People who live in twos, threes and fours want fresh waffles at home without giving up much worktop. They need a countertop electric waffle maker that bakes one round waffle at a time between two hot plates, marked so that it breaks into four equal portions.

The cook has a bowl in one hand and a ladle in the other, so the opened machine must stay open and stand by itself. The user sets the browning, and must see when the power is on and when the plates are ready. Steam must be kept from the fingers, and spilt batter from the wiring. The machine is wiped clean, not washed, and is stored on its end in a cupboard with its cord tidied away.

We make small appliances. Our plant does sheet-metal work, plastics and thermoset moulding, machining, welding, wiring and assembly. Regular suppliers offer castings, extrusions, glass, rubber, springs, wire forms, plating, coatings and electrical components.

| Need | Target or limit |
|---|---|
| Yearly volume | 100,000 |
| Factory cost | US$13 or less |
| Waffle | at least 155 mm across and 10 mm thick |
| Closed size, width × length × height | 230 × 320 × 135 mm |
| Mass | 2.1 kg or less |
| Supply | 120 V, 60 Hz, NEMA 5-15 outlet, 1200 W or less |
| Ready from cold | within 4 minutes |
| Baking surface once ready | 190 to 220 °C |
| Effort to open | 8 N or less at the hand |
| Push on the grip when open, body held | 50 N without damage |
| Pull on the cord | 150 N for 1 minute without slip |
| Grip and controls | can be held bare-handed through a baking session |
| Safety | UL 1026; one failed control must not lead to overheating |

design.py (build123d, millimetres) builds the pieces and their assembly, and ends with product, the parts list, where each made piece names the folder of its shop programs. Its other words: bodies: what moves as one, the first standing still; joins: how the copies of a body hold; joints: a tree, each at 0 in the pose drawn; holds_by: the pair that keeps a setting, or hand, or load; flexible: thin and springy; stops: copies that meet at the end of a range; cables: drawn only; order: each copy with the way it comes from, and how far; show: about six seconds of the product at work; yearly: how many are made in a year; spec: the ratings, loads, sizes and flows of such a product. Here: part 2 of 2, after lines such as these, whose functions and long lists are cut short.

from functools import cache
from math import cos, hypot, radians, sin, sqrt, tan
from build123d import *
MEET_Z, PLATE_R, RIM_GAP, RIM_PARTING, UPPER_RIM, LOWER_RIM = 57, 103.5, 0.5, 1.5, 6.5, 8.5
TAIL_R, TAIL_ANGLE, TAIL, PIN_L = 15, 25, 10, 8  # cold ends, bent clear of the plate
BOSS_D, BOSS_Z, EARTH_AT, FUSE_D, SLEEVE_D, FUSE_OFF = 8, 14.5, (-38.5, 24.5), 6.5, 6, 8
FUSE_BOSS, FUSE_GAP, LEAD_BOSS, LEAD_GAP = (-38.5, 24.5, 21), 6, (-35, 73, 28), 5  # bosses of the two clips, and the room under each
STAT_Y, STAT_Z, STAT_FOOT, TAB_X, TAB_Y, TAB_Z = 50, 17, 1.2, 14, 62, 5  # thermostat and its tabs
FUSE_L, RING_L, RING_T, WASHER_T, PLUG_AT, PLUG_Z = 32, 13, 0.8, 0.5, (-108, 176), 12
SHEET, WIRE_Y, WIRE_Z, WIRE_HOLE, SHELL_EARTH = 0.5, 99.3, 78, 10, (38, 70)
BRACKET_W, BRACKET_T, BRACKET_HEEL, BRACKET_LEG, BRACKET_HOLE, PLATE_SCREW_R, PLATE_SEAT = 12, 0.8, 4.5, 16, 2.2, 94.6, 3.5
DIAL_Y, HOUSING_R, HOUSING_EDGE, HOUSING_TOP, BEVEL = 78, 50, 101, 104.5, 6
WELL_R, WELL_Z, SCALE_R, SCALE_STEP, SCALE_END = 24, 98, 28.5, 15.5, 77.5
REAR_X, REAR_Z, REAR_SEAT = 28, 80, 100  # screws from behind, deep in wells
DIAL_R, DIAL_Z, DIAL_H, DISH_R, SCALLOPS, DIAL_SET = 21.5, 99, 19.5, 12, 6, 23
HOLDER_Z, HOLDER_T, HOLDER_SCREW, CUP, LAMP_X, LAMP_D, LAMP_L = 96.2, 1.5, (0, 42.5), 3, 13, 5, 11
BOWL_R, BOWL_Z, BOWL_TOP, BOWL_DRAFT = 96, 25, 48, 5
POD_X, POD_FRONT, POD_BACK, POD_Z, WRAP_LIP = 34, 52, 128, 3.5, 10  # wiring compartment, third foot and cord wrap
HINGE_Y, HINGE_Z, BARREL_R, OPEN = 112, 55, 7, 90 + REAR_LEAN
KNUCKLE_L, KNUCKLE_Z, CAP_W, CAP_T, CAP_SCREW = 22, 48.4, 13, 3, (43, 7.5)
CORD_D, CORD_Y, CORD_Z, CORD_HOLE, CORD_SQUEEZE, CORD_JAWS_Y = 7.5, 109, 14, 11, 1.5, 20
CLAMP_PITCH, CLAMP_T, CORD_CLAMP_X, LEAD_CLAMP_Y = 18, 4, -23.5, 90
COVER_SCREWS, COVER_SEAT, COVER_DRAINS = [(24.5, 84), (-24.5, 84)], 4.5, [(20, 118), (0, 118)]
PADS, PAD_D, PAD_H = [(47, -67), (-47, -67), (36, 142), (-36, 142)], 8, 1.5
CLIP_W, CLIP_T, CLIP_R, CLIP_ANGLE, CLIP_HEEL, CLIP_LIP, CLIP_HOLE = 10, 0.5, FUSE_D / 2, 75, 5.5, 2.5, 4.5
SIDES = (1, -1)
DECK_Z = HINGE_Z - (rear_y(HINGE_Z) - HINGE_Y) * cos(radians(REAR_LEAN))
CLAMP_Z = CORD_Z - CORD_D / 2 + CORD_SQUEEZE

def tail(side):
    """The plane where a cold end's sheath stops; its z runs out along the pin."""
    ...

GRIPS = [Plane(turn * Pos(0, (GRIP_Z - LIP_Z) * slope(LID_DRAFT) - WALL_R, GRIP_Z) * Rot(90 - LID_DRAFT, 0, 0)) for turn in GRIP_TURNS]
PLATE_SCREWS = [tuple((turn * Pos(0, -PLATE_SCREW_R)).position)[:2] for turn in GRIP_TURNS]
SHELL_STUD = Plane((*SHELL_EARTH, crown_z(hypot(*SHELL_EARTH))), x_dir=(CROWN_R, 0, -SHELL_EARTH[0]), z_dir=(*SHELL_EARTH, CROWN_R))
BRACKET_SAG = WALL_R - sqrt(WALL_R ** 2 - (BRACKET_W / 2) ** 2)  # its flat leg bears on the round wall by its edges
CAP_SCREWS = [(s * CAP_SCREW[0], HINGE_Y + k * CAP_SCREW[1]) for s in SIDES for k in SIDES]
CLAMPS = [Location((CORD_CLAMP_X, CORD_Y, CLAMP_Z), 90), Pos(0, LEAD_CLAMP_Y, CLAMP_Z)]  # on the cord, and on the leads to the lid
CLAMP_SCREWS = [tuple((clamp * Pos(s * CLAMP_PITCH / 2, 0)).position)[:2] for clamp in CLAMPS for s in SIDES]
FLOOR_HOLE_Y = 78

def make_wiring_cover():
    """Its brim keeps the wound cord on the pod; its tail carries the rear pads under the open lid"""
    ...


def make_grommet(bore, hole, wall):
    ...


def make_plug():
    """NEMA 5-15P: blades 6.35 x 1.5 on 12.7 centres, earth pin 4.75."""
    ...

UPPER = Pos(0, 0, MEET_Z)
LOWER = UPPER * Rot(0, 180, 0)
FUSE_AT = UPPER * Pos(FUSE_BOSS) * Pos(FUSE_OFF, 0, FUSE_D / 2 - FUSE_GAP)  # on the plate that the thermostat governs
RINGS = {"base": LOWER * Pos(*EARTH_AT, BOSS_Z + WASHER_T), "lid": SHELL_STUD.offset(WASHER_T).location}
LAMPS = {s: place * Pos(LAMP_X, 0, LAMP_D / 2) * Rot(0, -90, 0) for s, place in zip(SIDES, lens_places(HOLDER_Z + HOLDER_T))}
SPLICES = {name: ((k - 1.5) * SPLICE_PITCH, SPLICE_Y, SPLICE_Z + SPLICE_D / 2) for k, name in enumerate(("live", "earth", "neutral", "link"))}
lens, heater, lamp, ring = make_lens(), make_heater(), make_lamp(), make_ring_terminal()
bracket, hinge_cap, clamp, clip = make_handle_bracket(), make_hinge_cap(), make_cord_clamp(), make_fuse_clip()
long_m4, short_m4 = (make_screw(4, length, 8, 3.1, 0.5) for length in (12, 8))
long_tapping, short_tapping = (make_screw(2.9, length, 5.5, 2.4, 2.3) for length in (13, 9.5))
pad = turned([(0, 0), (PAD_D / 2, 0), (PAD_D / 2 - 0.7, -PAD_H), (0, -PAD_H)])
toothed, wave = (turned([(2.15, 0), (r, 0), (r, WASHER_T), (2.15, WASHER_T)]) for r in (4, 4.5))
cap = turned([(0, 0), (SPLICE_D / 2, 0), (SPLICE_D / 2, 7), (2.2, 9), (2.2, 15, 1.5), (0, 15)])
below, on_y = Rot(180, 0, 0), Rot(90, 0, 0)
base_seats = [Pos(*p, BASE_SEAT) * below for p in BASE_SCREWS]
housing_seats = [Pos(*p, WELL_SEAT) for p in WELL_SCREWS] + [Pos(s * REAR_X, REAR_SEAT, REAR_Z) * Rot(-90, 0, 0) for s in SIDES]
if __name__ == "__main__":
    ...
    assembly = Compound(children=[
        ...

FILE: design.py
        UPPER * Location(FUSE_BOSS, 90) * clip,  # Fuse clip
        UPPER * Location(LEAD_BOSS, 90) * clip,  # Lead clip
        *[place * ring for place in RINGS.values()],  # Earth terminal
        *[place * Pos(0, 0, -WASHER_T) * toothed for place in RINGS.values()],  # Toothed washer

        *[place * Pos(0, 0, RING_T) * short_m4 for place in RINGS.values()],  # Earth screw
        *[UPPER * Pos(p) * Pos(0, 0, CLIP_T) * short_m4 for p in (FUSE_BOSS, LEAD_BOSS)],  # Clip screw
        UPPER * Pos(0, STAT_Y, STAT_Z + STAT_FOOT) * short_m4,  # Thermostat screw
        *[seat * wave for seat in base_seats],  # Base washer
        *[seat * Pos(0, 0, WASHER_T) * long_m4 for seat in base_seats],  # Base screw
        *[seat * wave for seat in housing_seats],  # Housing washer
        *[seat * Pos(0, 0, WASHER_T) * long_m4 for seat in housing_seats],  # Housing screw
        *[grip.offset(-BRACKET_T - BRACKET_SAG).location * below * short_tapping for grip in GRIPS],  # Handle screw
        *[UPPER * Pos(*p, PLATE_SEAT) * below * short_tapping for p in PLATE_SCREWS],  # Plate screw
        Pos(*HOLDER_SCREW, HOLDER_Z - CUP) * below * short_tapping,  # Holder screw
        *[Pos(*p, KNUCKLE_Z - CAP_T) * below * long_tapping for p in CAP_SCREWS],  # Hinge screw
        Pos(0, WIRE_Y, WIRE_Z) * on_y * make_grommet(7, WIRE_HOLE, 1),  # Lid grommet
        Pos(2 - POD_X, CORD_Y, CORD_Z) * Rot(0, 90, 0) * make_grommet(CORD_D, CORD_HOLE, 3),  # Cord grommet
        *[place * clamp for place in CLAMPS],  # Cord clamp
        *[Pos(*p, CLAMP_Z - CLAMP_T) * below * long_tapping for p in CLAMP_SCREWS],  # Clamp screw
        *[Pos(p) * on_y * cap for p in SPLICES.values()],  # Crimp splice
        Location() * make_wiring_cover(),  # Wiring cover
        *[Pos(*p, COVER_SEAT) * below * short_tapping for p in COVER_SCREWS],  # Cover screw
        *[Pos(*p, PAD_H) * pad for p in PADS],  # Foot pad
        Pos(*PLUG_AT, PLUG_Z) * make_plug(),  # Plug
    ])


# ---------------------------------------------------------------- wiring
def at(body, place, way=None):
    return [body, list(place), list(way)] if way else [body, list(place)]


def back(points):
    return [[*p[:2], *([-v for v in way] for way in p[2:])] for p in reversed(points)]


def through_hinge(u, v):
    """From under the clamp up into the barrel, along the hinge's axis, where opening only twists it, and up the right knuckle's duct."""
    y, low = HINGE_Y - v, CLAMP_Z + LEAD_GAP / 2 + v
    return [at("base", (u, LEAD_CLAMP_Y - 5, low), (0, 1, 0)), at("base", (u, LEAD_CLAMP_Y + 7, low), (0, 1, 0)), at("base", (u, y, DECK_Z - 8), (0, 0, 1)),
            at("base", (15, y, HINGE_Z - u), (1, 0, 0)), at("base", (POD_X + 3, y, HINGE_Z - u), (1, 0, 0)),
            at("lid", (POD_X + 9.5 + u, y, HINGE_Z + 7), (0, 0, 1)), at("lid", (POD_X + 2, y, REAR_Z - 10.5 + u), (-1, 0, 0))]


def grommet(u, v):
    return [at("lid", (u, WIRE_Y + k, WIRE_Z + v), (0, -1, 0)) for k in (3, -3)]


def to_clip(u, v):
    """On through the shell's grommet, under the lead clip and high over the heater."""
    x, y, z = LEAD_BOSS[0] + FUSE_OFF + u, LEAD_BOSS[1], MEET_Z + LEAD_BOSS[2] - LEAD_GAP / 2 + v
    return [at("lid", (REAR_X - 9, HINGE_Y - u, REAR_Z - 10.5 + v), (-1, 0, 0)), *grommet(u, v), at("lid", (-15, DIAL_Y + 9 - u, z), (-1, -0.3, 0)),
            at("lid", (x, y + 5, z), (0, -1, 0)), at("lid", (x, STAT_Y, z), (0, -1, 0))]


def splice(name):
    x, y, z = SPLICES[name]
    return [at("base", (x, y + 2, z), (0, -1, 0)), at("base", (x, y - 6, z), (0, -1, 0))]


def out_of_bowl(x, name):
    """Down through the bowl's floor into a splice."""
    return [at("base", (x, FLOOR_HOLE_Y - 9, BOWL_Z + 9), (0, 1, 0)), at("base", (x, FLOOR_HOLE_Y, BOWL_Z + 1.5), (0, 0, -1)), *splice(name)]


def down_behind(side, k):
    """From the top of the shell down in front of a knuckle, and inward under the rear screw's boss."""
    return [at("lid", (side * (40 + k), DIAL_Y + 17.5, REAR_Z + 5), (0, 0, -1)), at("lid", (side * (REAR_X + 4), DIAL_Y + 21, REAR_Z - 10 + k), (-side, 0.3, 0))]


def lamp_lead(side, k):
    """Under the lens's tip and round the dial's well, in the cool housing."""
    lamp, slot = (Plane(LAMPS[side] * Pos(x, k * 0.8, z)) for x, z in ((0, -1), (-LAMP_D / 2 - HOLDER_T / 2, -5)))
    return [at("lid", lamp.origin, -lamp.z_dir), at("lid", slot.origin, -slot.z_dir), at("lid", (side * (33 + k), DIAL_Y - 14, WELL_Z + 1), (0, 1, 0)),
            at("lid", (side * (37 + k), DIAL_Y + 8, WELL_Z + 1), (side * 0.2, 1, 0)), *down_behind(side, k)]


def to_tab(come, side, v):
    """In through the grommet and round a post to the thermostat."""
    return [at("lid", (come * (REAR_X - 10), WIRE_Y + 6, REAR_Z - 10 + v), (-come, 0, 0)), *grommet(side * 2.2, v), at("lid", (side * 13, DIAL_Y + 7, 86 + v), (side, -0.3, 0)), at("lid", (side * 21, DIAL_Y - 6, 86 + v), (0, -1, 0)), tab(side)]


def heater_pin(body, side):
    place = (UPPER if body == "lid" else LOWER) * tail(side if body == "lid" else -side).offset(PIN_L - 1).location
    return at(body, place.position, (0, -1, 0))


def tab(side):
    return at("lid", (side * (TAB_X - 1), TAB_Y, MEET_Z + STAT_Z + TAB_Z), (-side, 0, 0))


def fuse_end(k):
    return at("lid", (FUSE_AT * Pos(0, k * (FUSE_L / 2 - 1), 0)).position, (0, -1, 0))


def earth(body):
    barrel = Plane(RINGS[body] * Pos(0, RING_L - 1, 2))
    return at(body, barrel.origin, -barrel.y_dir)


def wire(colour, *points, d=2):
    return {"d": d, "finish": colour + " rubber", "through": list(points)}


cord_end = [at("base", (CORD_CLAMP_X + 7, CORD_Y, CORD_Z), (1, 0, 0)), at("base", (-17, LEAD_CLAMP_Y, CORD_Z), (0, -1, 0))]
quarters = [Vector(0, -1).rotate(Axis.Z, -90 * k) for k in range(7)]
coil = [at("base", Vector(-88, CORD_Y + 50, CORD_D / 2) + quarters[k] * (50 - 2.3 * k), tuple(quarters[k + 1])) for k in range(6)]
# Leads are welded to the heaters' pins and crimped to fuse and lamps; those that meet at a thermostat tab share one receptacle; these joints aren't drawn
# All wiring in the lid is done on the open plate; lamps and sleeve are then drawn out through the grommet as the shell comes down, so that no slack stays inside
cables = [
    wire("black", *back(cord_end[:1]), at("base", (-POD_X - 4, CORD_Y, CORD_Z), (-1, 0, 0)), *coil, at("base", (*PLUG_AT, PLUG_Z), (1, 0, 0)), d=CORD_D),
    *[wire(colour, *cord_end, *splice(name)) for colour, name in (("black", "live"), ("white", "neutral"), ("green", "earth"))],
    wire("black", *back(splice("live")), *through_hinge(-1.1, 1.1), *to_clip(-1.1, 0), fuse_end(1)),  # live to the fuse
    wire("red", fuse_end(-1), at("lid", (-22, 8, 79), (0, 1, 0)), at("lid", (-21, 52, 78), (0, 1, 0)), tab(-1)),  # on to the thermostat
    wire("red", *back([tab(1)]), at("lid", (23, 47, 80), (0, -1, 0)), heater_pin("lid", 1)),  # thermostat to upper heater
    wire("red", *back([*through_hinge(1.1, 1.1), *to_clip(1.1, 0), heater_pin("lid", -1)]), *splice("link")),
    wire("red", *back([heater_pin("base", -1)]), *out_of_bowl(3, "link")),  # upper heater to lower heater
    wire("white", *back([heater_pin("base", 1)]), *out_of_bowl(0, "neutral")),  # lower heater to neutral
    wire("white", *back(splice("neutral")), *through_hinge(1.1, -1.1), at("lid", (0, HINGE_Y, REAR_Z - 10), (-1, 0, 0)), *back(lamp_lead(-1, -1)), d=1.4),  # red lamp's neutral
    wire("red", *lamp_lead(-1, 1), *to_tab(-1, -1, 1.5), d=1.4),  # red lamp's live, behind the fuse
    *[wire("red", *lamp_lead(1, k), *to_tab(1, k, -1.5), d=1.4) for k in SIDES],  # the green lamp bridges the thermostat
    wire("green", *back([earth("base")]), *out_of_bowl(-3, "earth")),  # base and lid each have an earth screw that does nothing else
    wire("green", *back(splice("earth")), *through_hinge(-1.1, -1.1), *back(down_behind(1, -2.5)), earth("lid")),
    wire("white", *through_hinge(0, 0), *to_clip(0, 0), d=SLEEVE_D),
]


def made(folder, material, finish, **more):
    return {"folder": folder, "material": material, "finish": finish, **more}


def bought(name, finish, material, grams):
    return {"bought": name, "finish": finish, "material": material, "grams": grams}


def copies(name, count=1):
    return [f"{name}-{k + 1}" for k in range(count)]


def put(name, way, travel=40, count=1):
    return {"put": copies(name, count) if "-" not in name and "@" not in name else [name], "from": way, "travel": travel}


TOP, BOTTOM, BEHIND = [0, 0, 1], [0, 0, -1], [0, 1, 0]
THERMOSTAT = "adjustable bimetal thermostat 120 V 15 A, 200 C, 6 mm D-shaft"
product = {
    "name": "Round waffle maker",
    "yearly": 100000,
    "pieces": {
        "Base": made("base", "bakelite", "black plastic"),
        "Lower plate": made("lower_plate", "aluminium A380", "#38383a paint", set=True),
        "Upper plate": made("upper_plate", "aluminium A380", "#38383a paint", set=True),
        "Lid shell": made("lid_shell", "stainless steel 430", "stainless steel"),
        "Handle": made("handle", "bakelite", "black plastic"),
        "Handle bracket": made("handle_bracket", "galvanised steel DX51D", "zinc steel"),
        "Hinge cap": made("hinge_cap", "bakelite", "black plastic"),
        "Control housing": made("control_housing", "bakelite", "black plastic"),
        "Dial": made("dial", "bakelite", "black plastic"),
        "Red lens": made("lens", "PC", "#d02a22 plastic"),
        "Green lens": made("lens", "PC", "#2a9a6c plastic"),
        "Lamp holder": made("lamp_holder", "PPS-GF40", "brown plastic"),
        **{f"{name} clip": made("fuse_clip", "stainless spring steel 301", "stainless steel") for name in ("Fuse", "Lead")},
        "Cord clamp": made("cord_clamp", "PBT-GF30 V0", "black plastic"),
        "Wiring cover": made("wiring_cover", "PBT-GF30 V0", "black plastic"),
        "Heater": bought("tubular heater 6.5 mm, 60 V 500 W (two in series)", "steel", "stainless steel 304", 75),
        "Thermostat": bought(THERMOSTAT, "zinc steel", "steel", 22),
        "Thermostat spindle": bought(THERMOSTAT, "zinc steel", "steel", 6),
        "Knob clip": bought("knob spring clip for a 6 mm D-shaft", "steel", "spring steel", 0.4) | {"flexible": True},
        "Thermal fuse": bought("thermal fuse 240 C 15 A in a silicone sleeve", "white rubber", "silicone", 2),
        "Power lamp": bought("neon lamp 120 V with 47k resistor, sleeved, red", "clear", "glass", 1),
        "Ready lamp": bought("neon lamp 120 V with 47k resistor, sleeved, green", "clear", "glass", 1),
        "Earth terminal": bought("ring terminal M4, nickel plated", "nickel", "steel", 1),
        "Toothed washer": bought("toothed lock washer DIN 6798 A 4.3", "zinc steel", "spring steel", 0.2),
        "Crimp splice": bought("closed-end crimp splice, insulated", "white plastic", "PA6", 1),
        "Lid grommet": bought("grommet 7 x 10 x 1", "black rubber", "silicone", 1),
        "Cord grommet": bought("grommet 7.5 x 11 x 3", "black rubber", "rubber EPDM", 1),

        "Plug": bought("mains plug NEMA 5-15P 125 V 15 A, moulded on a 3 x 18 AWG cord", "black plastic", "PVC", 35),
        "Foot pad": {"bought": "FOOT 8x1.5"},
        **{f"{name} washer": {"bought": "DIN137 M4"} for name in ("Base", "Housing")},  # they follow the phenolic as it shrinks with heat
        "Plate screw": {"bought": "TAPPING 2.9x9.5", "material": "stainless steel 420", "finish": "stainless steel"},
        **{f"{name} screw": {"bought": "TAPPING 2.9x13"} for name in ("Clamp", "Hinge")},
        **{f"{name} screw": {"bought": "ISO7045 M4x8"} for name in ("Earth", "Clip", "Thermostat")},
        **{f"{name} screw": {"bought": "ISO7045 M4x12"} for name in ("Base", "Housing")},
        **{f"{name} screw": {"bought": "TAPPING 2.9x9.5"} for name in ("Holder", "Cover", "Handle")},
    },
    "bodies": {
        "base": ["Base-1"],
        "lid": ["Upper plate-1", "Heater-2", "Lid shell-1", "Handle-1", "Control housing-1", "Red lens-1", "Green lens-1", "Lamp holder-1", "Power lamp-1", "Ready lamp-1",
                "Thermostat-1", "Thermostat screw-1", "Thermal fuse-1", "Fuse clip-1", "Lead clip-1", "Holder screw-1", "Lid grommet-1", "Earth terminal-2", "Toothed washer-2", "Earth screw-2",
                *[copy for name in ("Handle bracket", "Handle screw", "Plate screw", "Clip screw", "Hinge cap") for copy in copies(name, 2)],
                *[copy for name in ("Housing washer", "Housing screw", "Hinge screw") for copy in copies(name, 4)]],
        "dial": ["Dial-1", "Knob clip-1", "Thermostat spindle-1"],
    },
    "joins": [["Lower plate-1", "Heater-1", "stake"], ["Upper plate-1", "Heater-2", "stake"],
              ["Knob clip-1", "Dial-1", "clamp"], ["Knob clip-1", "Thermostat spindle-1", "clamp"],
              *[[pad, on, "glue"] for pad, on in zip(copies("Foot pad", 4), ["Base-1"] * 2 + ["Wiring cover-1"] * 2)]],
    "joints": [
        # The lid's weight keeps it shut, and holds it on its stop from 80 degrees on; its float in the knuckles' forks is left out
        {"name": "lid", "type": "hinge", "on": "base", "moves": "lid", "at": [0, HINGE_Y, HINGE_Z], "axis": [-1, 0, 0], "range": [0, OPEN], "holds_by": "hand"},
        {"name": "browning", "type": "hinge", "on": "lid", "moves": "dial", "at": [0, DIAL_Y, DIAL_Z], "axis": [0, 0, -1], "range": [DIAL_SET - 180, DIAL_SET + SCALE_END],
         "holds_by": ["Thermostat spindle-1", "Thermostat-1"]},
    ],
    "stops": [{"joint": "lid", "at": 0, "between": ["Upper plate-1", "Lower plate-1"]}, {"joint": "lid", "at": OPEN, "between": ["Control housing-1", "Base-1"]},
              *[{"joint": "browning", "at": end, "between": ["Thermostat spindle-1", "Thermostat-1"]} for end in (DIAL_SET - 180, DIAL_SET + SCALE_END)]],
    "cables": cables,
    "order": [
        put("Base", TOP),
        {"group": "lower", "steps": [put("Lower plate", TOP), *[put(name, BOTTOM) for name in ("Heater-1", "Toothed washer-1", "Earth terminal-1", "Earth screw-1")]]},
        put("@lower", TOP, 50), put("Base washer", BOTTOM, 50, 4), put("Base screw", BOTTOM, 50, 4),
        {"group": "shell", "steps": [put("Lid shell", TOP), put("Lid grommet", BEHIND, 15), put("Handle", [0, -1, 0]),
                                     *[put(f"Handle {name}-{k + 1}", list(-grip.z_dir), 20) for k, grip in enumerate(GRIPS) for name in ("bracket", "screw")]]},
        {"group": "controls", "steps": [put("Control housing", TOP),
                                        *[put(name, BOTTOM, 70) for name in ("Red lens", "Green lens", "Power lamp", "Ready lamp", "Lamp holder", "Holder screw")]]},
        {"group": "knob", "steps": [put("Dial", TOP), put("Knob clip", BOTTOM, 20)]},
        {"group": "top", "steps": [put("Upper plate", TOP), put("Heater-2", TOP), {"put": ["Thermostat-1", "Thermostat spindle-1"], "from": TOP, "travel": 40},
                                   *[put(name, TOP, 50) for name in ("Thermostat screw", "Thermal fuse", "Fuse clip", "Lead clip")], put("Clip screw", TOP, 50, 2),
                                   put("@shell", TOP, 80), put("Plate screw", BOTTOM, count=2),
                                   *[put(name, list(SHELL_STUD.z_dir)) for name in ("Toothed washer-2", "Earth terminal-2", "Earth screw-2")], put("@controls", TOP, 80),
                                   *[put(f"Housing {name}-{k + 1}", way, 60) for k, way in enumerate((TOP, TOP, BEHIND, BEHIND)) for name in ("washer", "screw")], put("@knob", TOP)]},
        put("@top", TOP), put("Hinge cap", BOTTOM, 50, 2), put("Hinge screw", BOTTOM, 60, 4),
        put("Cord grommet", BOTTOM), put("Plug", TOP), put("Crimp splice", BOTTOM, count=len(SPLICES)), put("Cord clamp", BOTTOM, count=2), put("Clamp screw", BOTTOM, count=4),
        put("Wiring cover", BOTTOM), put("Cover screw", BOTTOM, count=2), put("Foot pad", BOTTOM, 10, 4),
    ],
    "show": [{"move": {"browning": 70}, "seconds": 1}, {"light": True, "seconds": 1}, {"move": {"lid": OPEN}, "seconds": 1.5}, {"light": True, "seconds": 1},
             {"move": {"lid": 0}, "seconds": 1.5}, {"move": {"browning": -100}, "seconds": 1}],
    "spec": {"volts": 120, "watts": 1000, "grams": 1850, "size": [2 * PLATE_R, None, DIAL_Z + DIAL_H], "hot": {"Heater-1": 260, "Heater-2": 260},
             "loads": [{"joint": "lid", "newtons": 50}]},
}
